# Driverless farm tractor: product brief

**Who and why**
- Fruit, vegetable and test farms short of drivers. They want mowing, spraying and light tillage done along set routes while one person watches several machines.
- The product is a compact autonomous tractor with no cab, seat or pedals. It uses the implements that farms already own.

**Volume and cost**
- 5 machines a year.
- Build cost about €45,000 each, with all tooling paid off by the first five.

**Size and mass**
- At most 3.4 m long with its linkage, 1.35 m wide over the tyres (wheels straight) and 1.5 m high.
- At most 1,100 kg without ballast, for a light trailer.
- Turns within a 4 m radius at the outer front tyre.

**Work**
- Carries a 300 kg implement.
- Pulls 5 kN; takes 3 kN of nose load from a trailer.
- Gives 10 kW at the power take-off while driving at working speed, for four hours without a stop for energy.
- Travels at 10 km/h on farm tracks.

**Must mate with**
- Three-point implements to ISO 730 category 1: 22 mm lower pins, 683 mm span, 19 mm top pin, 460 mm mast, with the standard's reach and lift heights.
- Take-off shafts to ISO 500 type 1: 35 mm, six splines, 540 rpm.
- Trailers to ISO 6489-3 category 1, coupling point 350 mm behind the take-off's end.

**Autonomy and safety**
- Keeps within 10 cm of its route and watches for obstacles ahead and behind.
- Anyone beside it, or the distant supervisor, can stop it. Loss of power or of radio also stops it.
- Once stopped, it holds on a 15° slope with its implement.

**Environment and service**
- Rain, dust, rough ground, air up to 40 °C.
- Two people can open it up for service without lifting gear.

The designer's answer:

**1. What the work puts on the wheels**

I plan for 950 kg, about 40% of it on the front axle.
- *Implement up.* If its 300 kg lie 610 mm behind the hooks and the links are level, the front axle keeps only (950 × 0.64 − 300 × 1.43) / 1.6 ≈ 110 kg, or 9%. The rails' front ends therefore take 140 kg of ballast, which restores about 21%.
- *Rear wheel.* It then carries 1,390 × 0.79 / 2 ≈ 550 kg, or 5.4 kN. At a grip of 0.77 it slips at 5.4 × 0.77 × 0.435 m = 1.8 kNm. That torque sizes the axle.
- *Front axle.* It is worst with ballast and no implement: 0.4 × 950 + 140 × 2.05 / 1.6 ≈ 560 kg, or 5.5 kN. I triple it for shocks.

**2. Four hours of energy**

Take-off and driving need about 13 kW, so 52 kWh. At 150 Wh/kg a battery weighs 350 kg, against some 150 kg for engine and radiator, and breaks the 1,100 kg limit. A 16 kW diesel burns about 16 × 0.3 = 4.8 L/h, so a 24 L tank lasts five hours.

**3. Turning the corner from engine to axle**

The engine lies lengthwise and the axle across. A bevel gearbox needs special cutting and careful shimming for only five sets, and a controller would still have to work a clutch. Oil turns the corner instead: a 28 cc variable pump feeds a 16 cc motor lying across the transmission.

Hub motors in the rear wheels are the simpler rival. For 1,800 Nm at 250 bar each needs about 450 cc. With the front motors that is 1.19 L per wheel turn, so 62 L/min gives 52 rpm, or 8.5 km/h. That is too slow.

Spur gears give two ranges, shifted at rest:
- High, 29.8:1. Rear and front motors take 0.76 L per turn: about 80 rpm, 13 km/h.
- Low, 70:1. The rear motor could give 58 × 70 = 4,060 Nm, so the tyres slip first.

A 100 cc motor drives each front wheel. Pull in the high range is 58 × 29.8 × 0.92 / 0.435 + 2 × 350 / 0.310 = 5.9 kN. A flow limiter for each front motor stops a light wheel from taking all the oil.

**4. Gears, shafts and the crowded differential**

- At slip a final pinion carries 1,800 / 5 = 360 Nm, or 14.1 kN at the teeth. Over 38 mm of face at module 3 the root sees about 410 MPa, so the gears are case-hardened 16MnCr5.
- Half-shafts of 42CrMo4 end in 41 mm hexagons. A key in the same 46.5 mm shaft would carry 1,800 / 0.0233 = 77 kN, some 390 MPa on a side of 50 × 4 mm.
- The big final gears run between the differential and the case walls, so no wall can reach its bearings. Each bearing sits in a steel bridge on two pillars, which clear the gear by 12.8 mm.
- Case halves and axle housings are sand-cast ductile iron: wooden patterns suit five sets.

**5. Two rails and a rocking axle**

Two 10 mm S355 plates, 320 mm apart, carry everything. Laser cutting gives their outlines, arches and windows with no tooling. Where they are 120 mm high, 5.5 × 3 × 0.48 m / 48 cm³ gives 165 MPa.

The front axle rocks 8° each way, so all four wheels stay down without springs. Its 70 × 60 × 5 tube sees 8.3 kN × 0.49 m / 18.9 cm³ = 215 MPa at the pivot hole.

**6. Steering without hands**

35° of inner lock on a 1.6 m wheelbase turns the outer front tyre in about 3.6 m. Turning the tyres at standstill takes about 5.5 kN × 0.7 × 0.09 m = 350 Nm. The electric steering gear gives 900 Nm; through a 150 mm drop arm, and a steering arm shortened to 103 mm of lever at lock, 620 Nm arrives. A contactless sensor reads the left kingpin.

**7. Lifting and coupling**

One 63 mm cylinder turns a rockshaft between the rails. The lift is weakest at the top: 28 kN × 96 / 255 × 258 / 520 = 5.2 kN at the hooks, against 2.9 kN of load. A load 610 mm further back is tilted by the top link and climbs 1.67 times as fast as the hooks there, which leaves 5.2 / 1.67 = 3.1 kN. Latched hooks pick up a coupling triangle or the implement's own balls.

The lower links are 650 mm long. Longer ones would meet the standard's reach but take more weight off the front wheels, and a higher lift would bring the top link into the tail. The shortfall can't stay: the links must grow to the standard's reach, and the tail must make room for the top link at the standard's height. Lift force and ballast then have to be worked out again.

**8. The take-off line**

The pump's through shaft drives an electromagnetic clutch, two universal joints and an 18:80 pair: 2,400 × 18 / 80 = 540 rpm. At its rated 230 Nm that is 13 kW.

**9. Finding the way, and stopping**

Two satellite antennas stand 1,850 mm apart, so a 10 mm error between them turns the heading by only 0.3°. A stereo camera looks ahead and a single one back.

Six buttons in series and a radio link hold a safety relay closed, with no software between. The buttons sit on both flanks, the nose, the tail's corners and its deck. Without their own, somebody at the right flank would have to reach 1.4 m back past the rear wheel, and somebody at the nose 1 m back past the front one. When the relay drops, steering power and fuel are cut, the pump centres, the clutch opens and spring brakes close. Each brake holds 6.6 kN × 2 × 0.35 × 0.068 m ≈ 310 Nm on its pinion, so the pair gives 310 × 5 × 2 / 0.435 = 7.1 kN at the tyres. The slope asks 1,390 × 9.81 × sin 15° = 3.5 kN.

**10. A shell that lifts off**

Steel panels of this shape need press dies and would blind the antennas. The shell is 5 mm ASA, formed in two halves and a tail cap, bonded and taped. It weighs 28 kg and takes no load from the chassis. Twelve rubber mounts hold it to a tube subframe and stays; six wing screws and two plugs free it.

**How each family is made**
- Rails, plates, lugs, arms, links: mostly S355, laser cut, some bent, then welded or bolted.
- Subframe: 30 mm square tube, sawn and welded, with sleeves where bolts would crush it.
- Rims and discs: spun, one mandrel per profile.
- Gears and shafts: turned, hobbed or milled; bearing seats ground.
- Axle pivot tube: bored after welding, which would distort it.
- Tank: rotation-moulded HDPE.
- Shell saddles and blocks, lamp bezels: printed PA12, because each follows the curved skin.
- Control box: folded aluminium, sealed, with a finned sink below.

**Bought**
Engine, pump, motors, differential, clutch, brake callipers, cylinder, valves, steering gear, tyres, bearings, hooks, cameras, computer and receiver.

**Hoses and looms**
- Three hoses to each front motor run under the axle beam: two for drive, one to drain its seal.
- The loom hangs under the subframe's top tubes, mostly on the side away from the exhaust.

**Order of assembly**
1. Weld and paint the frame.
2. Fit pump, shaft and engine.
3. Build the transmission on a bench, lift it in from below, shim and dowel it; add brakes and oil pipes.
4. Fit the take-off, then front axle and steering.
5. Fit rockshaft, cylinder and links.
6. Fit radiator, battery and tank.
7. Bolt on subframe, control box and wheels; lay hoses and looms.
8. Lower the finished shell onto its pegs; fit filler cap and hatch.

**Check against the brief**
- Length 3.05 m of 3.4 with the links level, width 1.22 m of 1.35, height about 1.33 m of 1.5: met.
- Mass 950 kg of 1,100, an estimate: met; to be weighed.
- Turning radius about 3.6 m of 4: met.
- 300 kg implement: lift met at the hooks. With its middle 610 mm behind them only about 5% is to spare at the top, and friction and the linkage's own weight can use that up: full height is at risk there, to be tested. The lift's relief valve must be set above its 100 bar, within the cylinder's 180. On the present links 120 bar would give 3.1 × 1.2 = 3.7 kN, but the standard's reach and height leave less of it, so the setting has to be worked out with the new links, and levers and pins checked for it. Such an implement also needs the 140 kg of ballast. At the hooks alone the front axle keeps about 18%.
- Pull: 5.9 kN from the drive in the high range, less rolling resistance, and 58 × 70 × 0.92 / 0.435 + 2 × 350 / 0.310 = 10.8 kN in the low, against 5 kN: met; grip on soil to be tested. The pull is 0.54 of the weight, or 0.47 with the ballast, which goes on if the tyres slip. Full pull and full speed don't come together.
- 3 kN nose load: the drawbar sees 3 kN × 0.5 m / 13.3 cm³ = 113 MPa, against a yield of 345: met at rest; shocks to be tested. With 5 kN of pull as well, the front axle keeps only about 12%, so the ballast goes on.
- 13 km/h against 10, and five hours on a tank against four: met. 10 kW at the take-off leaves almost 6 kW of the engine's 16 for driving, fan and alternator. Driving is put at 3 kW, but the rest isn't added up, so this isn't shown: fan, alternator, charge pump and losses have to be worked out, and a stronger engine chosen if they take more.
- ISO 730: 22 and 19 mm pins, 683 mm span and 460 mm mast met. Reach (421 mm behind the take-off), lift range (600 mm) and top height (700 mm) missed.
- ISO 500 stub (35 mm, six splines, 540 rpm) and ISO 6489-3 coupling position (350 mm): met.
- 10 cm route and obstacle watch: to be tested. The rear camera sits only 745 mm up, where a raised implement blocks its view: it needs a higher place, or a second camera on the implement.
- Stopping on command or failure: the circuit provides it, with buttons on both flanks, nose and tail; to be tested.
- 15° hold: brakes met. Only the rear wheels have them: facing downhill, with the ballast on and the implement set down, the rear tyres need a grip of about 0.7. On firm ground that is to be tested; wet grass won't give it, so there the hold is missed, and the front wheel motors need spring brakes too, their torque, room and release still to be worked out; with all four wheels held, tan 15° = 0.27 is enough.
- 40 °C, rain and dust: seals and sink are laid out for it; to be tested. What radiator and oil cooler must shed is still to be calculated.
- Rough ground: tripled loads leave rails and axle beam at 165 and 215 MPa, under the yield of 355; fatigue of the welds at the axle's pivot has to be worked out.
- Service by two people: the 28 kg shell is 14 kg each, met.
- Cost: not costed, so the €45,000 stays open until quotes for pieces, bought units and tooling are added up. Laser-cut plate, sand castings, printed blocks, spun rims and bought drive units serve it.

**It can slide downhill, a raised implement blocks its rear view, and its links fall short**

The model that follows has neither the front brakes, nor a rear camera that sees past a raised implement, nor the links, tail and lift that the standard's reach and height ask for. Front brakes and rear view hold up its release, because people can be hurt without them. The work on lift and links must be done before release too, because the tractor has to mate with the implements that farms already own.

design.py (build123d, millimetres) builds the pieces and their assembly, and ends with product, the parts list, where each made piece names the folder of its shop programs. Part 1 of 5:

FILE: design.py
"""Driverless compact tractor. x points forward, y to the left; the origin is on the floor under the rear axle."""

import math
from contextlib import contextmanager
from functools import cache

from build123d import *


SIDES = (-1, 1)  # right, left
HANDS = ("", " left-hand")  # the two ends of a turnbuckle
FOOT = (Align.CENTER, Align.CENTER, Align.MIN)
PITCH = {3: 0.5, 4: 0.7, 5: 0.8, 6: 1, 8: 1.25, 10: 1.5, 12: 1.75, 14: 2, 16: 2, 20: 2.5, 22: 1.5}  # M22 is a fine thread
LEAD_IN, BACKLASH = 0.5, 0.2
END_THREAD = (12, 27)  # diameter and depth of the hole in a shaft's end
EDGE_BREAK = 0.3  # on cut edges that a hand meets

SKIN, TAPE_T, TAPE_W = 5, 1.5, 50  # glass tape is laid up behind each seam
SILL_Z, NOSE_SILL_Z, TAIL_SILL_Z, HEM_Z = 545, 580, 995, 430
# Ribs of the right half from tail to nose, as (x, half width, z, blend) on six lines:
# crown, deck edge, shoulder, root of the flares, front brow, rear lip. The end ribs lie past the centre plane.
RIBS = [
    [(-290, -130, 1268, 0), (-370, -130, 1262, 200), (-428, -130, 1246, 20), (-446, -130, 1160, 200), (-456, -130, 1100, 200), (-464, -130, 1045, 14)],
    [(-290, -80, 1266, 0), (-365, -10, 1257, 200), (-418, 50, 1238, 20), (-435, 60, 1158, 200), (-444, 80, 1100, 200), (-452, 90, 1045, 14)],
    [(-285, -45, 1264, 0), (-352, 120, 1251, 200), (-404, 270, 1226, 20), (-417, 340, 1152, 200), (-423, 400, 1098, 200), (-428, 455, 1048, 14)],
    [(-270, -25, 1264, 0), (-330, 185, 1249, 200), (-390, 346, 1218, 20), (-405, 413, 1145, 200), (-413, 478, 1093, 200), (-420, 540, 1050, 14)],
    [(-230, -20, 1266, 0), (-265, 195, 1254, 200), (-285, 350, 1225, 18), (-295, 416, 1147, 200), (-303, 482, 1095, 200), (-310, 544, 1052, 14)],
    [(-90, -20, 1272, 0), (-100, 195, 1262, 200), (-110, 352, 1230, 18), (-110, 418, 1150, 200), (-120, 485, 1097, 200), (-130, 548, 1055, 14)],
    [(110, -20, 1278, 0), (110, 195, 1268, 200), (120, 352, 1235, 18), (115, 408, 1146, 200), (100, 478, 1088, 200), (80, 545, 1050, 14)],
    [(330, -20, 1283, 0), (330, 195, 1273, 200), (350, 352, 1240, 18), (335, 394, 1115, 200), (300, 468, 1042, 200), (265, 545, 992, 14)],
    [(520, -20, 1285, 0), (520, 195, 1275, 60), (540, 352, 1242, 18), (520, 386, 1035, 200), (470, 458, 945, 200), (405, 545, 885, 14)],
    [(680, -20, 1287, 0), (680, 195, 1276, 26), (690, 352, 1242, 18), (665, 384, 950, 200), (600, 448, 815, 200), (478, 546, 735, 14)],
    [(820, -20, 1287, 0), (820, 198, 1276, 24), (820, 352, 1238, 18), (795, 388, 905, 200), (735, 434, 735, 200), (528, 548, 500, 14)],
    [(950, -20, 1286, 0), (950, 202, 1274, 24), (950, 352, 1231, 18), (930, 388, 900, 150), (885, 424, 765, 150), (735, 470, 480, 30)],
    [(1080, -20, 1282, 0), (1080, 208, 1269, 24), (1080, 351, 1219, 20), (1070, 382, 895, 70), (1050, 420, 815, 60), (1000, 452, 480, 30)],
    [(1230, -20, 1273, 0), (1230, 214, 1259, 24), (1230, 347, 1201, 30), (1230, 365, 880, 40), (1225, 420, 818, 25), (1220, 432, 480, 30)],
    [(1400, -20, 1258, 0), (1400, 218, 1243, 24), (1400, 340, 1171, 28), (1400, 350, 858, 20), (1400, 422, 806, 18), (1400, 430, 480, 30)],
    [(1570, -20, 1233, 0), (1570, 218, 1218, 24), (1570, 332, 1134, 28), (1570, 338, 835, 20), (1580, 424, 796, 18), (1580, 430, 480, 30)],
    [(1680, -20, 1211, 0), (1700, 214, 1190, 26), (1715, 325, 1106, 28), (1720, 327, 802, 20), (1730, 424, 766, 18), (1730, 430, 480, 30)],
    [(1740, -20, 1195, 0), (1800, 204, 1162, 36), (1825, 314, 1072, 28), (1875, 313, 785, 20), (1862, 424, 745, 18), (1840, 430, 480, 30)],
    [(1770, -22, 1186, 0), (1870, 184, 1138, 200), (1900, 298, 1006, 50), (1935, 298, 700, 28), (1915, 422, 650, 18), (1915, 428, 480, 30)],
    [(1790, -28, 1181, 0), (1912, 156, 1121, 200), (1954, 268, 968, 70), (1990, 276, 590, 28), (1975, 412, 555, 18), (1975, 418, 475, 30)],
    [(1805, -38, 1177, 0), (1944, 120, 1108, 200), (2008, 218, 945, 110), (2035, 242, 545, 28), (2025, 262, 505, 18), (2025, 266, 465, 30)],
    [(1815, -56, 1175, 0), (1966, 60, 1100, 200), (2061, 140, 925, 150), (2118, 155, 540, 28), (2118, 157, 500, 18), (2119, 159, 462, 30)],
    [(1820, -85, 1174, 0), (1976, -25, 1100, 200), (2084, 15, 920, 150), (2144, 20, 540, 28), (2145, 20, 500, 18), (2146, 20, 462, 30)],
    [(1820, -130, 1176, 0), (1981, -130, 1103, 200), (2090, -130, 922, 150), (2150, -130, 540, 28), (2151, -130, 500, 18), (2152, -130, 462, 30)],
]
HEM_X = [-476, -464, -440, -432, -340, -150, 10, 130, 220, 300, 420, 680, 985, 1220, 1400, 1580, 1730, 1840, 1915, 1975, 2025, 2119, 2146, 2152]
RIB_STEPS = [2, 4, 6, 5, 2, 2, 2, 2, 2, 3, 4, 4, 5, 6, 6, 6, 9, 7, 4, 5, 4, 3, 2]
TAIL_SEAM_X = -290  # a tail cap of its own lets the halves fit the router
REAR_ARCH = [(TAIL_SEAM_X, TAIL_SILL_Z), (30, TAIL_SILL_Z, 850), (290, 905, 420), (440, 710, 450), (483, SILL_Z)]
FRONT_ARCH = [(1273, SILL_Z), (1370, 680, 300), (1600, 750, 350), (1800, 665, 400), (1895, NOSE_SILL_Z, 30), (2300, NOSE_SILL_Z)]
VENT_FLOOR = Plane((1560, -318, 960), x_dir=(1, 0.07, 0), z_dir=(0.07, -1, 0))
# Scoops: where the upper and lower ramps lie down the flank (0 to 1), then the rear and front ramps as (x at the top, x at the bottom, length)
SCOOPS = [((0, 0.16, 0.47, 0.61), (1130, 1340, 130), (1768, 1832, 36)), ((0.61, 0.74, 0.87, 1), (1380, 1490, 100), (1826, 1852, 36))]
CREST_SHARE = 0.6
VENTS = {
    "upper": [(1338, 1099, 7), (1385, 1031, 60), (1778, 964, 10), (1735, 1036, 35)],
    "lower": [(1528, 921, 7), (1558, 890, 20), (1802, 848, 7), (1794, 884, 7)],
}
MESH_T, MESH_LAP, MESH_PITCH, MESH_HOLE, BOND = 0.8, 10, 9, 6, 0.08
MESH_TAPE = (9, 1.1)  # foam tape round each mesh lets the shell grow in the heat
GRILLE_SLOTS = [(700, 2132), (750, 2124), (800, 2116), (850, 2106)]  # lower edge, and x of the round end
GRILLE_SLOT_H, GRILLE_END_Y, GRILLE_END_R = 20, 150, 62.5
LAMP_PLANE = Plane((1940, -164, 1060), x_dir=(1, 0, -1), z_dir=(1, 0, 1))
LAMP = [(-122, -38, 9), (86, -38, 9), (134, 38, 9), (-72, 38, 60)]
LAMP_SEATS, LAMP_BORE, LAMP_WALL, LAMP_LAP, LAMP_DIP = [(1840, 1100), (1900, 1054), (1940, 1008)], 37, 3, 12, 5  # three modules (x, z) shine ahead, dipped by LAMP_DIP degrees
LENS_GAP, LAMP_LIP_R = 0.6, 0.8  # room all round the lens, and the round on each tube's mouth
HATCH_X, HATCH, HATCH_R, HATCH_LAP, HATCH_SEAL_T = 168, (480, 430), 25, 36, 5
HATCH_T, HATCH_GAP, HATCH_ROLL_R, HATCH_ROLL, HATCH_FLANK_Y, HATCH_FLANK_ROLL = 4, 2.8, 300, 5, 125, 2.5  # it follows the deck, and squeezes its seal by 25 to 40%
HATCH_SCREWS = [(12 - HATCH[1] / 2, y) for y in (-160, 160)]  # on each side
BEACON_X, BEACON_Y, BEACON_D, BEACON_H, BEACON_FOOT = -222, 262, 62, 84, 72
SADDLE_XS, SADDLE_W, SADDLE_L, MOUNT_Y = (TAIL_SEAM_X, 520, 1040, 1560), 44, 334, 145
SADDLE_Z, SADDLE_T = 1180, 12
BUTTON_D, DECK_STOP_X = 22.5, -360
CORNER_STOP, FLANK_STOP, NOSE_STOP = (430, 1015), (1000, 1120), (60, 1010)  # further stop buttons at the tail's corners (y, z), on the flanks (x, z) and on the nose, left of its seam (y, z)
# Stays from the rails hold the sills and the nose: x and y of their rubber mounts
STAYS, STAY_Z, STAY_BLOCK = {"sill": (768, 420), "nose": (1995, 215)}, 590, (44, 60)
STAY_BLOCK_REACH = {"sill": 150, "nose": 53}  # outward from the mount, at most; the nose's block ends blunt where the shell flares

# Wheels
WHEELBASE, HALF_TRACK, REAR_R, FRONT_R = 1600, 490, 435, 310
REAR_TYRE = dict(radius=REAR_R, width=236, bead=231, seat=97, lug=34, lugs=17)
FRONT_TYRE = dict(radius=FRONT_R - 1.1, width=166, bead=165, seat=67, lug=24, lugs=18)
# Spun pieces: thickness, and the inside as (r, z, corner radius)
REAR_RIM = (3, [(172, 0), (205, 0, 6), (207, 52, 9), (227, 62, 6), (228, 97, 9), (248, 97)])
FRONT_RIM = (3, [(118, 0), (143, 0, 6), (145, 46, 7), (161, 52, 6), (162, 67, 9), (182, 67)])
REAR_DISC = (5, [(52.5, 0), (100, 0, 15), (165, 42, 20), (196, 42)])
FRONT_DISC = (5, [(40.5, 0), (131, 0, 10), (131, 22)])
REAR_PCD, FRONT_PCD = 150, 120
VALVE_D, VALVE_DOWN = 11.5, 12.5

RAIL_Y, RAIL_T, RAIL_LOW, RAIL_TOP, RAIL_END = 160, 10, 480, 600, 2111
RAIL_OUT = RAIL_Y + RAIL_T
REAR_PLATE_X, PUMP_PLATE_X, FRONT_PLATE_X, PIVOT_GAP = -230, 770, 2096, 110
TANK_TRAY_Z, TRAY_T = 722, 4
BALLAST_HOLES = [(2029, 502), (2080, 502)]
RAIL_SWITCH, REAR_CAMERA_Y, TAIL_SOCKET_Y = (1900, 555), 105, -80
VALVE_BOLTS = [(270, 590), (370, 590)]
PUMP_BOLTS, TRACTION_BOLTS = [(-73, 0), (73, 0)], [(-60, -82), (60, -82)]
# The drawbar is ISO 6489-3 category 1: its hole lies 350 behind the take-off's end, its top 210 under the axis
DRAWBAR, DRAWBAR_TOP, DRAWBAR_FROM, DRAWBAR_L, DRAWBAR_HOLE = (65, 35, 0), 290, -185, 590, (28, -744)

# Transmission. Its shafts lie across; their z is the distance from the centre plane
FINAL_DRIVE, RING_DRIVE, HIGH_RANGE, LOW_RANGE = (3, 17, 85), (3, 20, 70), (2.5, 37, 63), (2.5, 20, 80)  # module, pinion, wheel
DIFF_X = FINAL_DRIVE[0] * sum(FINAL_DRIVE[1:]) / 2
COUNTER_X = DIFF_X + RING_DRIVE[0] * sum(RING_DRIVE[1:]) / 2
INPUT_X = COUNTER_X + HIGH_RANGE[0] * sum(HIGH_RANGE[1:]) / 2
SHIFT_X, SHIFT = INPUT_X + 68, 42
SEAT_D, SPIGOT_D, CUP_SEAT_D = 61.98, 61.92, 89.98  # the bearing seats are N7
CAP_PCD, AXLE_PCD, RING_PCD, RING_BOLT_D = 82, 160, 126, 10
CAST_WALL, CAST_FLOOR, FLANGE_W, FLANGE_T, DRAFT = 8, 10, 32, 14, 2
CASE = dict(radii=(139, 97), length=410, depth=110, pad=140)
CASE_BORES = [(0, 110), (DIFF_X, SEAT_D), (COUNTER_X, SEAT_D), (INPUT_X, SEAT_D)]
CASE_PORTS, SHIFT_BOLTS = [(350, -36), (350, 36)], [(SHIFT_X, -32), (SHIFT_X, 32)]
OIL_FILLER, OIL_LEVEL = (0, 118), (380, 75)  # a drain plug lies under each
CASE_PLUGS = [(x, s * z) for x, z in (OIL_FILLER, OIL_LEVEL) for s in SIDES]
OIL_PIPE, OIL_PIPE_Y, OIL_PIPE_ANGLE, OIL_PIPE_FROM, OIL_CLAMP_PITCH = (21, 25, 400), 139, 130, 24, 33
OIL_PIPES = [(OIL_FILLER, 260), (OIL_LEVEL, 150)]  # the port that each rises from, and how far along it its clamp lies
AXLE_SHIM_T, AXLE_DOWEL_D = 2, 12
# A bridge on two pillars carries each bearing of the differential: 13.3 kN in the low range, against 21 kN static rating
BRIDGE_Y, BRIDGE_T, BRIDGE_BORE, BRIDGE_SEAT, BRIDGE_SOCKET = 40, 20, 82, (89.99, 17.3), 5.5
PILLARS, PILLAR_SPIGOT_D, PILLAR_SPOT_D, PILLAR_FOOT = [(0, -70), (0, 70)], 20, 52, 112
CASE_PILLARS = [(DIFF_X + x, y) for x, y in PILLARS]
# Keys: width, height, length, depth in the shaft
GEAR_KEY, SMALL_KEY, FEATHER_KEY, PTO_KEY = (10, 8, 36, 5), (8, 7, 25, 4), (8, 7, 56, 4), (12, 8, 32, 5)
AXLE_HEX, PINION_HEX, BRAKE_HEX, FLATS_PLAY = 41, 27, 24, 0.06
# Turned pieces: start, then diameters and bores as (d, up to z)
HALF_SHAFT = (63, [(46.5, 113), (50.03, 455.75), (60, 481), (46.5, 539)])
REAR_HUB = (481, [(80, 519), (180, 535), (104, 552)], [(AXLE_HEX - 2, 540), (66, 552)])
AXLE_HOUSING = (114, [(109.9, 140), (188, RAIL_Y - AXLE_SHIM_T)], [(CUP_SEAT_D, 134), (74, 434), (CUP_SEAT_D, 478)])
AXLE_BARREL = (119, 106)
BULL_GEAR = (62, [(261, 100), (64, 112.25)], [(AXLE_HEX - 2, 112.25)])
FINAL_PINION = (12, [(30.5, 38), (34.96, 59), (57, 102), (37, 116), (30.01, 172), (27, 203)])
PILLAR = (55, [(19.98, BRIDGE_Y + BRIDGE_T), (50, PILLAR_FOOT), (19.98, 127)])
RING_GEAR = (-14, [(216, 14)], [(100, 14)])
COUNTERSHAFT = (-132, [(30.01, -115), (34.98, -36), (44, -16), (66, 16), (44, 66), (34.98, 115), (30.01, 132)])
COUNTERSHAFT_KEYS = [(35, GEAR_KEY, -58), (35, GEAR_KEY, 85)]
HIGH_GEAR = (-104, [(56, -56), (HIGH_RANGE[0] * (HIGH_RANGE[2] + 2), -36)], [(35, -36)])
LOW_GEAR = (66, [(205, 86), (64, 104)], [(35, 104)])
GEAR_SPACER = (104, [(44, 112), (39, 116)], [(35.2, 116)])
INPUT_SHAFT = (-132, [(25.01, -115), (27.96, 115), (25.01, 132), (23.98, 175)])
INPUT_SHAFT_KEYS = [(28, FEATHER_KEY, 15), (24, SMALL_KEY, 158)]
CLUSTER = (-56, [(HIGH_RANGE[0] * (HIGH_RANGE[1] + 2), -36), (58, -22), (42, -13.6), (58, -6), (42, 24), (55, 44)], [(28, 44)])
SHIFT_ROD, ROD_SEAL, ROD_SEAL_ROOM, ROD_SEAL_LIP, TOOTH_POINT = (-196, [(13.95, 146)]), (14, 22, 5), 6, 0.5, 3.4
FORK_Y, FORK_T, ROD_COVER, ACTUATOR_SPACER, ROD_DRAIN = -21.8, 8, (84, 25, 60), (84, 25, 50), (4, 37.5)
BLIND_CAP, CAP_SHIM_T = (-7, [(SPIGOT_D, 0), (102, 10)], [(54, -3), (0, 10)]), 0.9  # the shims leave 0.1 of end float
SEAL_CAP = (-8, [(SPIGOT_D, 0), (102, 10)], [(54, -4), (38, 3), (47, 10)])
BRAKE_DISC = (172, [(46, 196), (170, 204)], [(BRAKE_HEX - 2, 204)])
CALLIPER_BOLTS, SPEED_SENSOR = [(DIFF_X - 50, 560), (DIFF_X + 50, 560)], (DIFF_X + 48, REAR_R + 48)

# Power take-off. Its shafts' z points to the rear. The stub is ISO 500 type 1
PTO_DRIVE, PTO_Z = (2.5, 18, 80), 500
PTO_CENTRES = PTO_DRIVE[0] * sum(PTO_DRIVE[1:]) / 2
CRANK_Z, PTO_X = PTO_Z + PTO_CENTRES, REAR_PLATE_X - FLANGE_T
PTO_CASE = dict(radii=(108, 54), length=PTO_CENTRES, depth=20, pad=46)
PTO_BORES = [(0, SEAT_D), (PTO_CENTRES, SEAT_D)]
PTO_SHAFT = (-38, [(35.01, -23), (39.98, 14), (44, 24), (35.01, 60), (34.8, 150)])
PTO_SHAFT_KEYS = [(40, PTO_KEY, -4)]
PTO_GEAR = (-24, [(45, -14), (205, 14)], [(40, 14)])
PTO_PINION = (-92, [(24.98, -62), (30.01, -22), (37, -15), (50, 15), (37, 22), (30.01, 38)])
SPLINE_W, SPLINE_ROOT, SPLINE_FROM, SPLINE_CUTTER = 8.6, 12.4, 74, 10
PTO_HARD_FROM = 42  # from here on, seal track and splines are induction hardened, as ISO 500 asks
YOKE_GROOVE = (29.4, 106, 118)  # diameter, from and to; the yoke's locking pin lies in it. Its section is square
PTO_FILLER, PTO_LEVEL, PTO_DRAIN = (60, 72), (-20, 84), (-88, 0)
DRIVE_SHAFT_L, DRIVE_SHAFT_HEX, CROSS_PIN_D, CROSS_PIN_AT = 532, 22, 8, 15
DRIVE_SHAFT_D, DRIVE_END_L, DRIVE_END_R = 25, 40, 5  # round bar, its milled hexagon ends and their run-out
CARDAN_D, CARDAN_L, CLUTCH_STUB_X = 50, 108, 476
GUARD, GUARD_ROOF = (190, 294, 110, 2), 125  # ISO 500-1 master shield

KINGPIN_Y, KINGPIN_LEAN, STEERED, LOCK, ROCK = 380, 8, 20, 35, 8
WHEEL_OFFSET = HALF_TRACK - KINGPIN_Y
BEAM_Z, BEAM = 458, (70, 60, 5)
BOSS, BOSS_FROM, BOSS_TO, BUSH_D, BUSH_L = 70, 87, 228, 39, 30
# The boss reaches down over the thrust bearing, and O-rings shut both its ends. Seats are (diameter, up to z)
THRUST_SEAT, DUST_SEAT, O_RING_ROOM, NIPPLE_Z = (52.2, 98), (62, 88.4), 3.4, 160
LEAN = math.radians(KINGPIN_LEAN)
BEAM_L = 2 * (KINGPIN_Y - (BEAM_Z - FRONT_R) * math.tan(LEAN) - BOSS / 2 / math.cos(LEAN))
ROCK_STOP_Z = BEAM_Z + BEAM[0] / 2 / math.cos(math.radians(ROCK)) + RAIL_OUT * math.tan(math.radians(ROCK))
BEAM_HOLE = 50
PIVOT_TUBE = (-54.7, [(BEAM_HOLE - 0.2, 54.7)], [(BUSH_D, 54.7)])
PIVOT_PIN, GREASE_WAY_D, GREASE_WAY_END = (-64, [(27.8, -55), (34.98, 65.5), (50, 75)]), 5, 12
KNUCKLE_TOP_Z, KNUCKLE_FACE, ARM_T, MOTOR_PCD = 66, 50, 20, 132
KINGPIN, ARM_SQUARE, ARM_Z = (58, [(60, KNUCKLE_TOP_Z), (35, THRUST_SEAT[1]), (34.96, BOSS_TO + ARM_T)]), 26, BOSS_TO + 0.5  # a 5 mm fillet weld runs round its head
TIE_BALL, DRAG_ARM, DROP_ARM, BALL_HALF, BALL_BOLT_D, EYE_R = (-130, -32), 126, 150, 19, 16, 21
LOCK_OVERRUN, LOCK_STOP_AT = 3, 80  # a knuckle meets its stop so many degrees past the lock, so far behind its kingpin
LOCK_STOP_L, LOCK_STOP_T = 75, 15
SECTOR, DROP_ARM_Y = (900, 683), 250
STEERING_BOLTS = [(x, z) for x in (828, 1022) for z in (630, 715)]
ROD_END_REACH, STEERING_ROD_D = 42, 26
# Rod ends: ball, eye, width, thread, length; and their balls: diameter, bore, neck, width, feet
ROD_END, ROD_END_BALL = (34, 48, 14, 16, ROD_END_REACH + 30), (34, 16.05, 22, 2 * BALL_HALF, 32)
SENSOR_SCREWS, SENSOR_ROOF = [(-22, BOSS_TO - 18), (22, BOSS_TO - 18)], BOSS_TO + 54

# Hitch. Hooks, balls, pins, span and mast are ISO 730 category 1. Reach (421 behind the take-off) and top height (700) are
# short of it, as on other small tractors: the links keep close to the tyres, and the top link stays clear of the tail
LINK_PIVOT, LINK_L, LIFT_AT, LINK_Y, LINK_T = (-165, 310), 650, 300, 250, 15
HITCH_LOW, HITCH_LIFT, HITCH_SPAN, MAST = 100, 600, 683, 460
HOOK_L, HITCH_BALL = 80, (44, 22.1, 35)
HOOK_Y = (HITCH_SPAN + HITCH_BALL[2]) / 2
ROCKSHAFT_AT, LIFT_ARM, LIFT_ARM_ANGLE = (-110, 840), 270, 222
RAM_LEVER, RAM_LEVER_ANGLE, RAM_BASE, RAM_PORTS = 110, -52, (345, 750), (66, 230)
RAM_TRAVEL, RAM_PISTON, RAM_GLAND = 125, (275, 320), 40  # the whole stroke, the piston's faces from the rod's eye, and the gland's length
TOP_PIVOT, TOP_END, TOP_END_BALL = (-310, 745), (38, 56, 26, 20, 160), (38, 19.1, 26, 44.5)
# Turnbuckles are tubes with a nut welded to each end: bore, diameter, thread, and the reach from the pin to the nut
TOP_LINK, LIFT_ROD, LIFT_SCREW_L = (21, 27, 20, 95), (17, 22, 16, 135), 130
ROCKSHAFT_D, ROCKSHAFT_JOURNAL = 70, 54.88  # between the rails, and in the bushes
ROCKSHAFT, ROCKSHAFT_SQUARE = (-257, [(ROCKSHAFT_JOURNAL, -155), (ROCKSHAFT_D, 155), (ROCKSHAFT_JOURNAL, 257)]), 42
ROCKSHAFT_BEARING, ROCKSHAFT_PCD = (RAIL_OUT, [(140, 182), (76, 242)], [(60, 242)]), 116
LINK_SPACER = (0, [(40, 72)], [(28.4, 72)])
LINK_ROD = (-339, [(27.8, 339)])
HITCH_PIN = (300, [(41.6, 331), (50, HITCH_SPAN / 2), (21.9, 392)])
HITCH_PIN_HOLE = HOOK_Y + (HITCH_BALL[2] + CROSS_PIN_D) / 2 + 0.1
RAM_BEAM, TRIANGLE_BAR, TRIANGLE_LEG = (60, 60, 5), (50, 50, 4), (40, 40, 3)
LEG_FOOT, LEG_HEAD, MAST_GAP = (285, 25), (32.5, 385), 45
FORK_REACH, LOCK_PIN_BACK, STABILISER_BOLTS = 60, 54, [(195, 0), (228, 0)]

# Engine, tank, subframe and electrics
ENGINE_X, ENGINE_FEET, ENGINE_FOOT_Y, FAN_RISE = 1030, (150, 330), 190, 230
ALTERNATOR_AT, TAIL_PIPE = (152, 165), [(90, 215, 310), (10, 215, 310), (10, 235, -150)]
SOLENOID, SOLENOID_AT = (36, 55), (345, -112, 185)
RADIATOR_X, BATTERY_X, BATTERY, FUSE_BOX_X = 1630, 1800, (175, 278, 190), 1935
LOOM_HOLES = [(FUSE_BOX_X, s * 130) for s in SIDES]
TRAY_UNITS = {"Fuse box": ((FUSE_BOX_X, -40), (50, 124, 70)), "Steering contactor": ((FUSE_BOX_X, 63), (50, 68, 60))}  # middle, and size
CAMERA_BOLTS, CAMERA_AT, CAMERA_T, CAMERA_BEND = [(1985, -18), (1985, 18)], (2035, 860), 8, 12
TANK_X, TANK, TANK_WALL, TANK_R, STRAP_Y = 800, (330, 312, 275), 5, 30, 90
# The filler opens in the left shoulder, between bulkhead and exhaust, and falls all the way to the tank
FILLER_D, FILLER_HOLE, FILLER_R, FILLER_FALL, TANK_NECK, ELBOW = 45, 80, 70, 10, (-100, 20), (60, 30)
FILLER_X, FILLER_FROM, FILLER_Y, FILLER_TOP = TANK_X + TANK_NECK[0], 110, 270, 1240
RADIATOR_FOOT_Y, STRAP_FOOT = 50, 21
RADIATOR_BOLTS = [(RADIATOR_X + 45, s * RADIATOR_FOOT_Y) for s in SIDES]
BATTERY_BOLTS = [(BATTERY_X + s * (BATTERY[0] / 2 + 4.2), STRAP_Y) for s in SIDES]
TANK_BOLTS = [(a * (TANK[0] / 2 + STRAP_FOOT), b * STRAP_Y) for a in SIDES for b in SIDES]
TUBE, POST_Y, MOUNT_H, SHELF_Z = (30, 30, 2), RAIL_OUT + 15, 20, 930
POSTS = {"rear": (-10, 775), "middle": (560, 655), "front": (1705, 525)}  # x, and the lower of two bolts
POST_BOLT_PITCH, POST_TOE = 50, 20
# Sleeves of 5/8 inch tube and of DN15 pipe keep the bolts from crushing the subframe: bore, diameter, hole
BOLT_SLEEVE, ANTENNA_SLEEVE = (10.88, 15.88, 16), (16.7, 21.3, 21.5)
SUBFRAME_TOP = SADDLE_Z - MOUNT_H
# The bulkhead turns the radiator's air down and out, ahead of the control box. Its left half, up to the notch for top tube and loom
BULKHEAD, BULKHEAD_T = [(460, 760, 10), (380, 980, 200), (342, 1190, 20), (300, 1236, 20), (201, 1256), (201, 1082, 8), (100, 1082, 8), (100, 1128, 8), (169, 1128), (169, 1260, 4)], 4
BULKHEAD_SCREWS, TAPPING_HOLE = [(s * POST_Y, z) for z in (800, 1050) for s in SIDES], 3.3
BOX_X, BOX_Z, BOX, BOX_T = 195, SHELF_Z + TRAY_T + MOUNT_H, (360, 300, 110), 2
BOX_MOUNTS = [(x, y) for x in (-150, 150) for y in (-125, 125)]
SOCKET_YS, SOCKET_Z, LID_SCREW_XS, LID_SCREW_Z = (-100, -60, -20, 20, 60, 100), 50, (-120, 120), 96
COAX_PORTS, COAX_D, COAX_PITCH = [(s * 130, z) for s in SIDES for z in (30, 62)], 12.7, 0.907
# The computer's 40 W go through the box's floor into a blown sink, 13 K over the air; the other 20 W warm the box by 11 K
SINK_L, SINK_BASE, SINK_FINS, FIN, FIN_PITCH, BOX_FAN, BOX_FAN_PITCH = 140, 6, 11, (2, 27), 14, (120, 38), 105
BOX_FAN_SCREWS = [(a * BOX_FAN_PITCH / 2, b * BOX_FAN_PITCH / 2) for a in SIDES for b in SIDES]
BOARD, BOARD_AT = (150, 100), (55, -62)
BOARD_HOLES = [(x, y) for x in (-70, 70) for y in (-45, 45)]
# Units in the control box: middle, and size
MODULES = {"Vision computer": ((-90, 30), (130, 150, 60)), "Satellite receiver": ((-90, -82), (110, 52, 36)), "Safety relay": ((25, 70), (44, 110, 80)), "Converter": ((90, 70), (60, 84, 32))}

# Standard parts
GREASE_NIPPLE_D = 6  # thread, major diameter
GREASE_NIPPLE_DEEP = 5.5  # length of the thread
GREASE_NIPPLE_AF = 7  # hexagon, across flats
GREASE_NIPPLE_BODY = 3  # height of the hexagon
GREASE_NIPPLE_ANGLE = 0  # the head's lean from the thread's axis
GREASE_NIPPLE_Z = 3  # height at which the head's axis leaves the thread's
GREASE_NIPPLE_OUT = 0  # along the head's axis to its foot
GREASE_NIPPLE_HEAD = 6.5  # diameter of the head's bead, which the coupler grips
HEX = {6: (10, 4), 8: (13, 5.3), 10: (16, 6.4), 12: (18, 7.5), 14: (21, 8.8), 16: (24, 10), 20: (30, 12.5)}  # across flats, head height
NUT_H = {16: 14.8, 20: 18}
BEARINGS = {"6206": (30, 62, 16), "6305": (25, 62, 17), "6007": (35, 62, 14), "6011": (55, 90, 18)}
THRUST_BORE = 35  # bore of the shaft washer
THRUST_OD = 52  # outside diameter of the housing washer
THRUST_H = 12  # height
THRUST_HB = 37  # bore of the housing washer, clear of the shaft
THRUST_R = 0.6  # smallest corner radius of the washers
THRUST_BALL = 6.35  # ball diameter
THRUST_N = 19  # balls


def outline(corners):
    """A flat face through corners (x, y), or (x, y, radius) where they are rounded."""
    corners = corners[:: 1 if sum(a[0] * b[1] - a[1] * b[0] for a, b in zip(corners, corners[1:] + corners[:1])) > 0 else -1]
    points, parts = [Vector(*c[:2]) for c in corners], []
    for k, p in enumerate(points):
        a, b = (points[k - 1] - p).normalized(), (points[(k + 1) % len(points)] - p).normalized()
        if len(corners[k]) > 2:
            r, half = corners[k][2], math.acos(a.dot(b)) / 2
            parts.append([p + a * (r / math.tan(half)), p + (a + b).normalized() * (r / math.sin(half) - r), p + b * (r / math.tan(half))])
        else:
            parts.append([p])
    edges = []
    for part, following in zip(parts, parts[1:] + parts[:1]):
        edges += [Edge.make_three_point_arc(*part)] if len(part) > 1 else []
        edges += [Edge.make_line(part[-1], following[0])] if (following[0] - part[-1]).length > 1e-6 else []
    return Face(Wire(edges))


def block(low, high, r=0, axis=Axis.Z, mode=Mode.ADD):
    """A box from corner to corner, its edges along axis rounded."""
    box = Solid.make_box(*(abs(b - a) for a, b in zip(low, high)), Plane(tuple(map(min, low, high))))
    add(box.fillet(r, box.edges().filter_by(axis)) if r else box, mode=mode)


def rod(start, end, d, mode=Mode.ADD):
    way = Vector(end) - Vector(start)
    add(Solid.make_cylinder(d / 2, way.length, Plane(start, z_dir=way)), mode=mode)


def holes(plane, places, d, depth):
    """Holes from a plane along its normal, or against it if depth is negative."""
    add([Solid.make_cylinder(d / 2, abs(depth), Plane(plane.from_local_coords(p), z_dir=plane.z_dir * depth)) for p in places], mode=Mode.SUBTRACT)


def polar(origin, length, angle):
    return origin[0] + length * math.cos(math.radians(angle)), origin[1] + length * math.sin(math.radians(angle))


def circle_of(d, count, start=0, at=(0, 0)):
    return [polar(at, d / 2, start + 360 * k / count) for k in range(count)]


def ring(d, bore=0, at=(0, 0)):
    return Pos(*at) * Face(Wire.make_circle(d / 2), [Wire.make_circle(bore / 2)] if bore else [])


def oblong(x0, y0, x1, y1, *r):
    return outline([(x0, y0, *r), (x1, y0, *r), (x1, y1, *r), (x0, y1, *r)])


def lever(r0, r1, length):
    """Two circles on the x axis, and the tangents that join them."""
    c = (r0 - r1) / length
    s = math.sqrt(1 - c * c)
    a, b, p, q = (r0 * c, r0 * s), (r0 * c, -r0 * s), (length + r1 * c, -r1 * s), (length + r1 * c, r1 * s)
    return Face(Wire([Edge.make_three_point_arc(a, (-r0, 0), b), Edge.make_line(b, p), Edge.make_three_point_arc(p, (length + r1, 0), q), Edge.make_line(q, a)]))


def pierced(face, drilled=(), windows=()):
    """A flat face less its windows and its holes, which are (diameter, places)."""
    return face.cut(*windows, *[ring(d, at=p) for d, places in drilled for p in places]).face() if drilled or windows else face


def plate(face, thickness, drilled=(), windows=()):
    with BuildPart() as piece:
        extrude(pierced(face, drilled, windows), thickness, dir=(0, 0, 1))
    return piece.part


def stepped(start, steps, outside):
    """Corners (r, z) of a row of diameters (d, up to z). Edges that a tool meets from either end get a lead-in."""
    sign, ds, points = 1 if outside else -1, [d for d, _ in steps], []
    for k, (d, end) in enumerate(steps):
        r = d / 2
        first, last = (d and all(sign * (d - other) > 2 * LEAD_IN for other in others) for others in (ds[:k], ds[k + 1 :]))
        points += [(r - sign * LEAD_IN, start), (r, start + LEAD_IN)] if first else [(r, start)]
        points += [(r, end - LEAD_IN), (r - sign * LEAD_IN, end)] if last else [(r, end)]
        start = end
    return points


def turn(start, steps, bores=()):
    """Adds a turned body along z."""
    inside = stepped(start, bores or [(0, steps[-1][1])], False)
    revolve(Plane.XZ * outline(stepped(start, steps, True) + inside[::-1]), Axis.Z)


def turned(sizes, drilled=()):
    with BuildPart() as piece:
        turn(*sizes)
        for d, places in drilled:
            holes(Plane.XY.offset(sizes[0]), places, d, sizes[1][-1][1] - sizes[0])
    return piece.part


def end_thread(z, way):
    """The M12 hole for an end washer's bolt."""
    holes(Plane.XY.offset(z), [(0, 0)], END_THREAD[0], way * END_THREAD[1])


def keyseat(d, key, z):
    """A seat for a DIN 6885 key, on the +x side of a shaft."""
    width, _, length, depth = key
    with BuildPart(mode=Mode.PRIVATE) as seat:
        extrude(Plane((d / 2 - depth, 0, z - (length - width) / 2), x_dir=(0, 0, 1), z_dir=(1, 0, 0)) * lever(width / 2, width / 2, length - width), depth + 1)
    add(seat.part, mode=Mode.SUBTRACT)


def keyway_top(d, key):
    return d / 2 - key[3] + key[1] + 0.3


def keyway(d, key):
    block((0, -key[0] / 2, -600), (keyway_top(d, key), key[0] / 2, 600), mode=Mode.SUBTRACT)


def flats(section, across, z0, z1):
    """Mills a square or a hexagon on a shaft, to fit a broached hole."""
    extrude(Plane.XY.offset(z0) * pierced(ring(2 * across), windows=[section(across - FLATS_PLAY)]), z1 - z0, dir=(0, 0, 1), mode=Mode.SUBTRACT)


def hexagon_bore(across):
    extrude(hexagon(across), 600, both=True, mode=Mode.SUBTRACT)


def square(across):
    return oblong(-across / 2, -across / 2, across / 2, across / 2)


def hexagon(across):
    return outline(circle_of(across / math.cos(math.pi / 6), 6))


def cut_teeth(module, count, z0, z1, phase=0):
    """Cuts 20 degree involute teeth; a tooth stands phase degrees from +x."""
    pitch_r, pressure = module * count / 2, math.radians(20)
    base, root = pitch_r * math.cos(pressure), pitch_r - 1.25 * module
    involute = lambda r: math.tan(a := math.acos(min(base / r, 1))) - a
    half_gap = lambda r: (math.pi * module / 2 + BACKLASH) / (2 * pitch_r) + involute(r) - involute(pitch_r)
    at = lambda r, side: (r * math.cos(half_gap(r)), side * r * math.sin(half_gap(r)))
    low, high = max(base, root), pitch_r + 1.3 * module
    flanks = [Edge.make_three_point_arc(*[at(low + (high - low) * (k + i / 2) / 2, side) for i in range(3)]) for k in range(2) for side in SIDES]
    lines = [(at(high, -1), at(high, 1)), (at(root, -1), at(root, 1))] + [(at(root, side), at(low, side)) for side in SIDES if low > root]
    gap = Solid.extrude(Plane.XY.offset(z0) * Face(Wire(flanks + [Edge.make_line(*ends) for ends in lines])), (0, 0, z1 - z0))
    add([gap.rotate(Axis.Z, phase + 360 * (k + 0.5) / count) for k in range(count)], clean=False, mode=Mode.SUBTRACT)


def point_teeth(module, count, z, phase=0):
    """A 90 degree groove along each gap points the teeth in the face at z, so that they find their way into mesh."""
    root, d = module * (count / 2 - 1), TOOTH_POINT
    with BuildPart(mode=Mode.PRIVATE) as groove:
        extrude(Plane.YZ.offset(root) * outline([(d, z), (0, z + d), (-d, z), (0, z - d)]), 3 * module, dir=(1, 0, 0))
        revolve(Plane.YZ.offset(root) * outline([(d, z), (0, z + d), (0, z - d)]), Axis((root, 0, 0), (0, 0, 1)), 180)
    add([groove.part.rotate(Axis.Z, phase + 360 * (k + 0.5) / count) for k in range(count)], clean=False, mode=Mode.SUBTRACT)


def turns_of(path):
    """The angle by which a path turns left at each corner, in radians."""
    ways = [math.atan2(b[1] - a[1], b[0] - a[0]) for a, b in zip(path, path[1:])]
    return ways, [(b - a + math.pi) % math.tau - math.pi for a, b in zip(ways, ways[1:])]


def alongside(path, by):
    """The path (x, y, radius) that runs by to the right of another."""
    ways, turns = turns_of(path)
    result = []
    for corner, way, angle in zip(path, ways[:1] + ways, [0, *turns, 0]):
        reach, way = by / math.cos(angle / 2), way + angle / 2
        result.append((corner[0] + reach * math.sin(way), corner[1] - reach * math.cos(way), *[r + math.copysign(by, angle) for r in corner[2:]]))
    return result


def spun(sizes, drilled=()):
    thickness, mandrel = sizes
    with BuildPart() as piece:
        revolve(Plane.XZ * outline(mandrel + alongside(mandrel, thickness)[::-1]), Axis.Z)
        for d, places in drilled:
            holes(Plane.XY, places, d, -thickness)
    return piece.part


def k_factor(radius, thickness):
    return 0.38 if radius <= thickness else 0.43 if radius <= 3 * thickness else 0.5


def allowance(angle, radius, thickness):
    return math.radians(abs(angle)) * (radius + k_factor(radius, thickness) * thickness)


def unrolled(path, width, thickness, radius):
    """Bends, and the x of the far end, of a strip whose middle follows path (x, z); its first leg lies along +x."""
    x, bends = path[0][0], []
    for a, b, angle in zip(path, path[1:], turns_of(path)[1]):
        back, zone = (radius + thickness / 2) * math.tan(abs(angle) / 2), allowance(math.degrees(angle), radius, thickness)
        x += math.dist(a, b) - back + zone / 2
        bends.append(((x, width / 2), (x, -width / 2), math.degrees(angle)))
        x += zone / 2 - back
    return bends, x + math.dist(*path[-2:])


def pan_blank(length, width, height, thickness, sides=range(4)):
    """Outline and bends of a pan, by its outside sizes; its corners are relieved."""
    zone, faces, bends = allowance(90, thickness, thickness), [], []
    half = [length / 2 - 2 * thickness, width / 2 - 2 * thickness]
    for k in sides:
        a, b = half[k % 2], half[1 - k % 2] - thickness / 2
        faces.append(Rot(0, 0, 90 * k) * outline([(a, -b), (a + zone + height - 2 * thickness, -b, 3), (a + zone + height - 2 * thickness, b, 3), (a, b)]))
        bends.append((*[tuple(Vector(a + zone / 2, y).rotate(Axis.Z, 90 * k))[:2] for y in (b, -b)], 90))
    return oblong(-half[0], -half[1], *half).fuse(*faces).clean().face(), bends


def folded(flat, thickness, radius, bends):
    """Folds a blank. A bend is (from, to, angle): what lies to its left folds up."""
    zones = []
    for start, end, angle in bends:
        line, zone = Vector(start) - Vector(end), allowance(angle, radius, thickness)
        zones.append((Plane(end, x_dir=(line.Y, -line.X, 0)).location * Pos(-zone / 2, 0), zone, line.length, angle))
    panels = flat.cut(*[at * oblong(0, 0, zone, length) for at, zone, length, _ in zones]).faces()
    panel_at = lambda at: min(range(len(panels)), key=lambda k: panels[k].distance_to(at.position))
    places = {}
    with BuildPart() as piece:
        for at, zone, length, angle in zones:
            parent = places.setdefault(panel_at(at * Pos(-0.2, length / 2)), Pos())
            height = thickness + radius if angle > 0 else -radius
            hinge = Axis((0, 0, height), (0, -angle, 0)).located(parent * at)
            revolve(parent * at * Plane.YZ.location * oblong(0, 0, length, thickness), hinge, abs(angle))
            places[panel_at(at * Pos(zone + 0.2, length / 2))] = parent * at * Pos(0, 0, height) * Rot(0, -angle, 0) * Pos(-zone, 0, -height) * at.inverse()
        for k, place in places.items():
            add(place * Solid.extrude(panels[k], (0, 0, thickness)))
    return piece.part


def sawn(width, height, wall, length, mitres=(0, 0)):
    """Tube or bar along z from 0, its width along x; the ends are mitred across the width."""
    with BuildPart() as piece:
        with BuildSketch(Plane.XY.offset(-width)):
            if wall:
                RectangleRounded(width, height, 1.5 * wall)
                RectangleRounded(width - 2 * wall, height - 2 * wall, wall / 2, mode=Mode.SUBTRACT)
            else:
                Rectangle(width, height)
        extrude(amount=length + 2 * width)
        for z, mitre, keep in zip((0, length), mitres, (Keep.TOP, Keep.BOTTOM)):
            split(bisect_by=Plane((0, 0, z), z_dir=(-math.tan(math.radians(mitre)), 0, 1)), keep=keep)
    return piece.part


def tapped_bar(d, length, thread):
    with BuildPart() as bar:
        Cylinder(d / 2, length, align=FOOT)
        holes(Plane.XY, [(0, 0)], thread, 42)
        holes(Plane.XY.offset(length), [(0, 0)], thread, -42)
    return bar.part


def rib_at(u):
    """The rib at u, on the cubic B-spline that RIBS control."""
    k = min(int(u), len(RIBS) - 2)
    t = u - k
    weights = [(1 - t) ** 3 / 6, (3 * t**3 - 6 * t * t + 4) / 6, (-3 * t**3 + 3 * t * t + 3 * t + 1) / 6, t**3 / 6]
    share = dict(zip(range(k - 1, k + 3), weights))
    for beyond, end, inner in ((-1, 0, 1), (len(RIBS), len(RIBS) - 1, len(RIBS) - 2)):
        if w := share.pop(beyond, 0):
            share[end] += 2 * w
            share[inner] -= w
    return [[sum(w * RIBS[i][line][c] for i, w in share.items()) for c in range(4)] for line in range(6)], sum(w * HEM_X[i] for i, w in share.items())


@cache
def rib_points(u):
    """The outer skin's section at u, from crown to hem: runs and blends in turn, each as its three Bezier points."""
    rib, hem_x = rib_at(u)
    corners = [Vector(x, -w, z) for x, w, z, _ in rib]
    corners.append(Vector(hem_x, corners[-1].Y, HEM_Z))
    start, strips = corners[0], []
    for before, corner, after, (*_, blend) in zip(corners, corners[1:], corners[2:], rib[1:]):
        a, b = (corner + (q - corner).normalized() * (blend**-4 + (0.48 * (q - corner).length) ** -4) ** -0.25 for q in (before, after))
        strips += [(start, (start + a) / 2, a), (a, corner, b)]
        start = b
    return strips + [(start, (start + corners[-1]) / 2, corners[-1])]


def ramp(t):
    """From a scoop's crest at 0 to its floor at 1, in two blends. The crest's is the wider, so that the forming tool keeps a radius there."""
    t = min(max(t, 0), 1)
    return t**2 / CREST_SHARE if t < CREST_SHARE else 1 - (1 - t) ** 2 / (1 - CREST_SHARE)


def skin_point(u, strip, t):
    """A point of the outer skin. Strip 4 is the flank, into which the scoops sink."""
    a, b, c = rib_points(min(max(u, 0), len(RIBS) - 1))[strip]
    p = a * (1 - t) ** 2 + b * (2 * t * (1 - t)) + c * t**2
    for (t0, t1, t2, t3), rear, front in SCOOPS if strip == 4 else ():
        down = (t - t0) / (t3 - t0)
        share = ramp((t - t0) / (t1 - t0)) * ramp((t3 - t) / (t3 - t2))
        share *= ramp((p.X - rear[0] - (rear[1] - rear[0]) * down) / rear[2]) * ramp((front[0] + (front[1] - front[0]) * down - p.X) / front[2])
        p -= Vector(0, share * (p - VENT_FLOOR.origin).dot(VENT_FLOOR.z_dir) / VENT_FLOOR.z_dir.Y, 0)
    return p


def rib_edges(u, depth):
    """The section at u of the surface that lies depth under the outer skin."""
    edges, step = [], 0.001
    for strip in range(11):
        count, points = 30 if strip == 4 else 4, []
        for t in (k / count for k in range(count + 1)):
            p = skin_point(u, strip, t)
            if depth:
                along = skin_point(u + step, strip, t) - skin_point(u - step, strip, t)
                inward = along.cross(skin_point(u, strip, t + step) - skin_point(u, strip, t - step)).normalized()
                p += Vector(inward.X, inward.Y * (0 < u < len(RIBS) - 1), inward.Z) * depth
            points.append(p)
        edges.append(Edge.make_spline([edges[-1] @ 1, *points[1:]] if edges else points, parameters=list(range(count + 1))))
    return edges


def layer(outer, inner):
    """What lies between two depths under the right half's outer skin."""
    sections = []
    for u in [k + i / n for k, n in enumerate(RIB_STEPS) for i in range(n)] + [len(RIBS) - 1]:
        a, b = rib_edges(u, outer), rib_edges(u, inner)
        sections.append(Wire([*a, Edge.make_line(a[-1] @ 1, b[-1] @ 1), *b[::-1], Edge.make_line(b[0] @ 0, a[0] @ 0)]))
    return Solid.make_loft(sections)


@cache
def skin():
    """The untrimmed wall of the right half."""
    return layer(0, SKIN)


@cache
def lining():
    return layer(SKIN + BOND, SKIN + BOND + TAPE_T)


def on_skin(start, way, side):
    """The plane that touches the outer skin where a ray leaves the right half, or its twin on the left."""
    point, normal = max(skin().find_intersection_points(Axis(start, way)), key=lambda hit: hit[0].dot(Vector(way)))
    return Plane((point.X, -side * point.Y, point.Z), z_dir=(normal.X, -side * normal.Y, normal.Z))


@cache
def on_deck(x, y):
    """The plane that touches the deck at x, y."""
    point, normal = max(skin().find_intersection_points(Axis((x, -abs(y), 0), (0, 0, 1))), key=lambda hit: hit[0].Z)
    return Plane((x, y, point.Z), x_dir=(normal.Z, 0, -normal.X), z_dir=(normal.X, math.copysign(normal.Y, y), normal.Z))


@cache
def lamp_opening():
    """The outline of the right lamp's lens, seen from above."""
    rays = [Axis(LAMP_PLANE.from_local_coords((x, y)), LAMP_PLANE.z_dir) for x, y, _ in LAMP]
    corners = [max((point for point, _ in skin().find_intersection_points(ray)), key=lambda point: point.Z) for ray in rays]
    return outline([(round(p.X), round(p.Y), min(max(r, 11), 40)) for p, (*_, r) in zip(corners, LAMP)])


@cache
def make_shell_right():
    wall = skin()
    with BuildPart() as shell:
        extrude(Plane.XZ * outline(REAR_ARCH + FRONT_ARCH + [(2300, 1400), (TAIL_SEAM_X, 1400)]), 700)
        add(wall, mode=Mode.INTERSECT)
        extrude([Plane.XZ.offset(250) * outline(window) for window in VENTS.values()], 150, mode=Mode.SUBTRACT)
        extrude(Plane.XY.offset(LAMP_PLANE.origin.Z) * lamp_opening(), 150, both=True, mode=Mode.SUBTRACT)
        with BuildSketch(Plane((HATCH_X, 0, SADDLE_Z))):
            RectangleRounded(HATCH[0] - 2 * HATCH_LAP, HATCH[1] - 2 * HATCH_LAP, HATCH_R)
        extrude(amount=200, mode=Mode.SUBTRACT)
        with BuildSketch(*[Plane((x, -GRILLE_END_Y, z)) for z, x in GRILLE_SLOTS]):
            Circle(GRILLE_END_R)
            Rectangle(2 * GRILLE_END_R - 20, 200, align=(Align.CENTER, Align.MIN))
        extrude(amount=GRILLE_SLOT_H, mode=Mode.SUBTRACT)
        with BuildSketch(*[seat.offset(SKIN) for seat, _ in hatch_seats(-1)]):
            Circle(3)
        with BuildSketch(on_deck(BEACON_X, -BEACON_Y).offset(SKIN)):
            Circle(6.5)
        extrude(amount=-3 * SKIN, mode=Mode.SUBTRACT)
        holes(flank_stop_seat(-1).offset(SKIN), [(0, 0)], BUTTON_D, -3 * SKIN)
    return shell.part


def make_shell_left():
    half, seat = mirror(make_shell_right(), Plane.XZ), nose_stop_seat()
    with BuildPart() as shell:
        add(half)
        holes(seat.offset(SKIN), [(0, 0)], BUTTON_D, -3 * SKIN)
        holes(Plane.XY.offset(SADDLE_Z), [(FILLER_X, FILLER_Y)], FILLER_HOLE, 200)
    return shell.part


@cache
def stop_seat(side):
    """On the tail cap: at a corner, or for side 0 in the middle of the deck."""
    return on_skin((0, -CORNER_STOP[0], CORNER_STOP[1]), (-1, 0, 0), side) if side else on_skin((DECK_STOP_X, 0, 0), (0, 0, 1), side)


@cache
def flank_stop_seat(side):
    return on_skin((FLANK_STOP[0], 0, FLANK_STOP[1]), (0, -1, 0), side)


@cache
def nose_stop_seat():
    return on_skin((0, -NOSE_STOP[0], NOSE_STOP[1]), (1, 0, 0), 1)


def make_tail_cap():
    wall, corner, deck = skin(), stop_seat(-1), stop_seat(0)
    with BuildPart() as tail:
        block((-600, -700, TAIL_SILL_Z), (TAIL_SEAM_X, 0, 1400))
        add(wall, mode=Mode.INTERSECT)
        for seat in (corner, deck):
            holes(seat.offset(SKIN), [(0, 0)], BUTTON_D, -3 * SKIN)
        mirror(about=Plane.XZ)
    return tail.part


def seam_tape(*boxes):
    """The lining within boxes on the right, and its twin on the left."""
    inside = lining()
    with BuildPart() as tape:
        for corners in boxes:
            block(*corners)
        add(inside, mode=Mode.INTERSECT)
        mirror(about=Plane.XZ)
    return tape.part


def make_tail_tape():
    y, z = TAPE_W / 2, TAIL_SILL_Z + SKIN
    return seam_tape([(TAIL_SEAM_X - y, -700, z), (TAIL_SEAM_X + y, 0, 1400)], [(TAIL_SEAM_X, -y, z), (HATCH_X - HATCH[0] / 2 + HATCH_LAP - SKIN, 0, 1400)])


def make_deck_tape():
    return seam_tape([(HATCH_X + HATCH[0] / 2 - HATCH_LAP + SKIN, -TAPE_W / 2, GRILLE_SLOTS[-1][0] + GRILLE_SLOT_H + SKIN), (2300, 0, 1400)])


def make_chin_tape():
    return seam_tape([(WHEELBASE, -TAPE_W / 2, NOSE_SILL_Z + SKIN), (2300, 0, GRILLE_SLOTS[0][0] - SKIN)])


def make_stay(which):
    x, y = STAYS[which]
    return plate(outline([(x - 26, RAIL_OUT), (x + 26, RAIL_OUT), (x + 18, y + 18, 12), (x - 18, y + 18, 12)]), RAIL_T, [(9, [(x, y)])])


@cache
def make_stay_block(which, side):
    """Bonded inside the shell; it stands on a stay's rubber mount."""
    if side > 0:
        return mirror(make_stay_block(which, -1), Plane.XZ)
    (x, y), (length, height), reach, z, wall = STAYS[which], STAY_BLOCK, STAY_BLOCK_REACH[which], STAY_Z + MOUNT_H, skin()
    with BuildPart() as foot:
        extrude(Plane.YZ.offset(x) * outline([(18 - y, z), (18 - y, z + 20), (-12 - y, z + height), (-y - reach, z + height), (-y - reach, z)]), length / 2, both=True)
        add(wall, mode=Mode.SUBTRACT)
        add(foot.solids().sort_by(Axis.Y)[-1], mode=Mode.REPLACE)
        holes(Plane.XY.offset(z), [(x, -y)], 9, 14)
    return foot.part


def hatch_blank():
    """Its x runs across the tractor."""
    y, x = (size / 2 for size in HATCH)
    flat = pierced(oblong(-x, -y, x, y, HATCH_R), [(5.5, [(side * a, b) for a, b in HATCH_SCREWS for side in SIDES])])
    return flat, HATCH_T, HATCH_ROLL_R, [((0, y), (0, -y), -HATCH_ROLL)] + [((s * HATCH_FLANK_Y, s * y), (s * HATCH_FLANK_Y, -s * y), -HATCH_FLANK_ROLL) for s in SIDES]


def hatch_place():
    rear, front = (on_deck(HATCH_X + side * (HATCH[0] / 2 - HATCH_LAP), 0).origin for side in SIDES)
    crown = Plane((rear + front) / 2, x_dir=(0, 1, 0), z_dir=(front - rear).cross(Vector(0, 1, 0))).offset(HATCH_GAP - HATCH_ROLL_R)
    return crown.location * Rot(0, -HATCH_ROLL / 2, 0) * Pos(allowance(HATCH_ROLL, HATCH_ROLL_R, HATCH_T) / 2, 0, HATCH_ROLL_R)

def hatch_seats(side):
    """For each of the hatch's screws on one side, its plane on the deck and its plane on the hatch."""
    there = lambda v: Vector(v.X, -side * v.Y, v.Z)
    zone = allowance(HATCH_FLANK_ROLL, HATCH_ROLL_R, HATCH_T) / 2
    flank = hatch_place() * Pos(zone - HATCH_FLANK_Y, 0, -HATCH_ROLL_R) * Rot(0, -HATCH_FLANK_ROLL, 0) * Pos(zone + HATCH_FLANK_Y, 0, HATCH_ROLL_R)
    seats = [Plane(flank * Pos(*point, HATCH_T)) for point in HATCH_SCREWS]
    seats = [Plane(there(seat.origin), z_dir=there(seat.z_dir)) for seat in seats]
    return [(seat.offset(seat.to_local_coords(on_deck(seat.origin.X, seat.origin.Y).origin).Z), seat) for seat in seats]


def make_hatch_seal():
    wall = Pos(0, 0, HATCH_SEAL_T) * skin()
    with BuildPart() as seal:
        with BuildSketch(Plane((HATCH_X, 0, SADDLE_Z))):
            RectangleRounded(HATCH[0] - 44, HATCH[1] - 44, HATCH_R + 10)
            RectangleRounded(HATCH[0] - 68, HATCH[1] - 68, HATCH_R, mode=Mode.SUBTRACT)
            split(bisect_by=Plane.XZ)
        extrude(amount=200)
        add(wall, mode=Mode.INTERSECT)
        mirror(about=Plane.XZ)
    return seal.part


def make_saddle(x):
    """A beam under the deck that ties the halves and stands on two rubber mounts"""
    on_tape = x == TAIL_SEAM_X
    wall, crown = Pos(0, 0, -BOND) * (lining() if on_tape else skin()), on_deck(x, -TAPE_W / 4)
    with BuildPart() as saddle:
        block((x - SADDLE_W / 2, -SADDLE_L / 2, SADDLE_Z), (x + SADDLE_W / 2, 0, 1400))
        add(wall, mode=Mode.SUBTRACT)
        add(saddle.solids().sort_by(Axis.Z)[0], mode=Mode.REPLACE)
        if not on_tape:
            with Locations(crown.offset(-SKIN - TAPE_T - 0.5)):
                Box(2 * SADDLE_W, TAPE_W / 2 + 6, 2 * SKIN, align=FOOT, mode=Mode.SUBTRACT)
        mirror(about=Plane.XZ)
        top = on_deck(x, MOUNT_Y).origin.Z - SKIN - SADDLE_T
        extrude(Plane.YZ.offset(x) * outline([(-125, SADDLE_Z), (125, SADDLE_Z), (110, top, 10), (-110, top, 10)]), SADDLE_W, both=True, mode=Mode.SUBTRACT)
        holes(Plane.XY.offset(SADDLE_Z), [(x, -MOUNT_Y), (x, MOUNT_Y)], 9, 14)
    return saddle.part


def vent_window(which):
    """Flat, in the plane of the vent floor."""
    return outline([((x - VENT_FLOOR.origin.X) / VENT_FLOOR.x_dir.X, z - VENT_FLOOR.origin.Z, r) for x, z, r in VENTS[which]])


def make_vent_tape(which):
    face, (width, thickness) = vent_window(which), MESH_TAPE
    with BuildPart() as tape:
        for lap, mode in ((MESH_LAP, Mode.ADD), (MESH_LAP - width, Mode.SUBTRACT)):
            with BuildSketch():
                add(face)
                offset(amount=lap)
            extrude(amount=thickness, mode=mode)
    return tape.part


def make_vent_mesh(which):
    face = vent_window(which)
    grid = [((i + j % 2 / 2) * MESH_PITCH, j * (MESH_PITCH - 1)) for i in range(-30, 30) for j in range(-20, 20)]
    open_at = [point for point in grid if face.is_inside(point)]
    with BuildPart() as mesh:
        with BuildSketch():
            add(face)
            offset(amount=MESH_LAP)
            with Locations(*open_at):
                Rectangle(MESH_HOLE, MESH_HOLE - 1, mode=Mode.SUBTRACT)
        extrude(amount=MESH_T)
    return mesh.part


@cache
def make_lamp_lens_right():
    wall = skin()
    with BuildPart() as lens:
        with BuildSketch(Plane.XY.offset(LAMP_PLANE.origin.Z)):
            add(lamp_opening())
            offset(amount=-LENS_GAP)
        extrude(amount=150, both=True)
        add(wall, mode=Mode.INTERSECT)
    return lens.part


def lamp_seats(side):
    return [Plane((x, -side * LAMP_PLANE.origin.Y, z), x_dir=(0, 1, 0), z_dir=Vector(1, 0, 0).rotate(Axis.Y, LAMP_DIP)) for x, z in LAMP_SEATS]


@cache
def make_lamp_right():
    """A bezel that lies behind the lens and laps the shell, with a tube for each module."""
    wall, bezel = (skin().translate(LAMP_PLANE.z_dir * -depth) for depth in (0.1, LAMP_WALL + 1))
    with BuildPart() as lamp:
        with BuildSketch(LAMP_PLANE):
            add(outline(LAMP))
            offset(amount=LAMP_LAP)
        extrude(amount=150, both=True)
        add(bezel, mode=Mode.INTERSECT)
        extrude([seat.offset(-LAMP_WALL) * ring(LAMP_BORE + 2 * LAMP_WALL) for seat in lamp_seats(-1)], 130)
        add(wall, mode=Mode.SUBTRACT)
        add(lamp.solids().sort_by(SortBy.VOLUME)[-1], mode=Mode.REPLACE)
        for seat in lamp_seats(-1):
            holes(seat, [(0, 0)], LAMP_BORE, 130)
            fillet(lamp.edges(Select.LAST).filter_by(GeomType.BSPLINE), LAMP_LIP_R)
            holes(seat, [(0, 0)], BUTTON_D, -LAMP_WALL)
    return lamp.part


def make_tyre(radius, width, bead, seat, lug, lugs):
    half, crown = width / 2, radius - lug
    waist = (bead + crown) / 2 + 10
    outer = [(bead - 1, seat - 24), (bead - 1, seat, 8), (bead + 19, seat), (waist, half + 5, 0.42 * width), (crown, half - 11, 0.22 * width)]
    inner = [(crown - 16, half - 23, 0.17 * width), (waist, half - 7, 0.3 * width), (bead + 22, seat - 20)]
    other = lambda side: [(r, -z, *more) for r, z, *more in side[::-1]]
    tread = [(crown - 3, 0.5 * half), (crown - 0.18 * width, half - 11), (crown - 0.08 * width, half), (radius + 2, half)]
    pitch = math.tau * radius / lugs
    course = [(-0.5 * pitch, -9), (-0.1 * pitch, 0.28 * half), (0.16 * pitch, 0.62 * half), (0.3 * pitch, half + 4)]
    with BuildPart(mode=Mode.PRIVATE) as bar:
        revolve(Plane.YZ * outline(tread + other(tread)), Axis.Z)
        Sphere(radius, rotation=(0, 0, 90), mode=Mode.INTERSECT)
        levels = [(crown - 0.3 * width, 0.21 * pitch), (radius + 5, 0.09 * pitch)]
        flanks = [[(r, y + side * w, z) for side in SIDES for y, z in course[::side]] for r, w in levels]
        walls = [Face(Wire.make_polygon([flanks[0][k - 1], flanks[0][k], flanks[1][k], flanks[1][k - 1]])) for k in range(2 * len(course))]
        add(Solid(Shell(walls + [Face(Wire.make_polygon(ends)) for ends in flanks])), mode=Mode.INTERSECT)
    with BuildPart() as tyre:
        revolve(Plane.XZ * outline(outer + other(outer) + other(inner) + inner), Axis.Z)
        add([side.rotate(Axis.Z, 360 * (k + shift) / lugs) for side, shift in ((bar.part, 0), (bar.part.mirror(Plane.XY), 0.5)) for k in range(lugs)], clean=False)
    return tyre.part
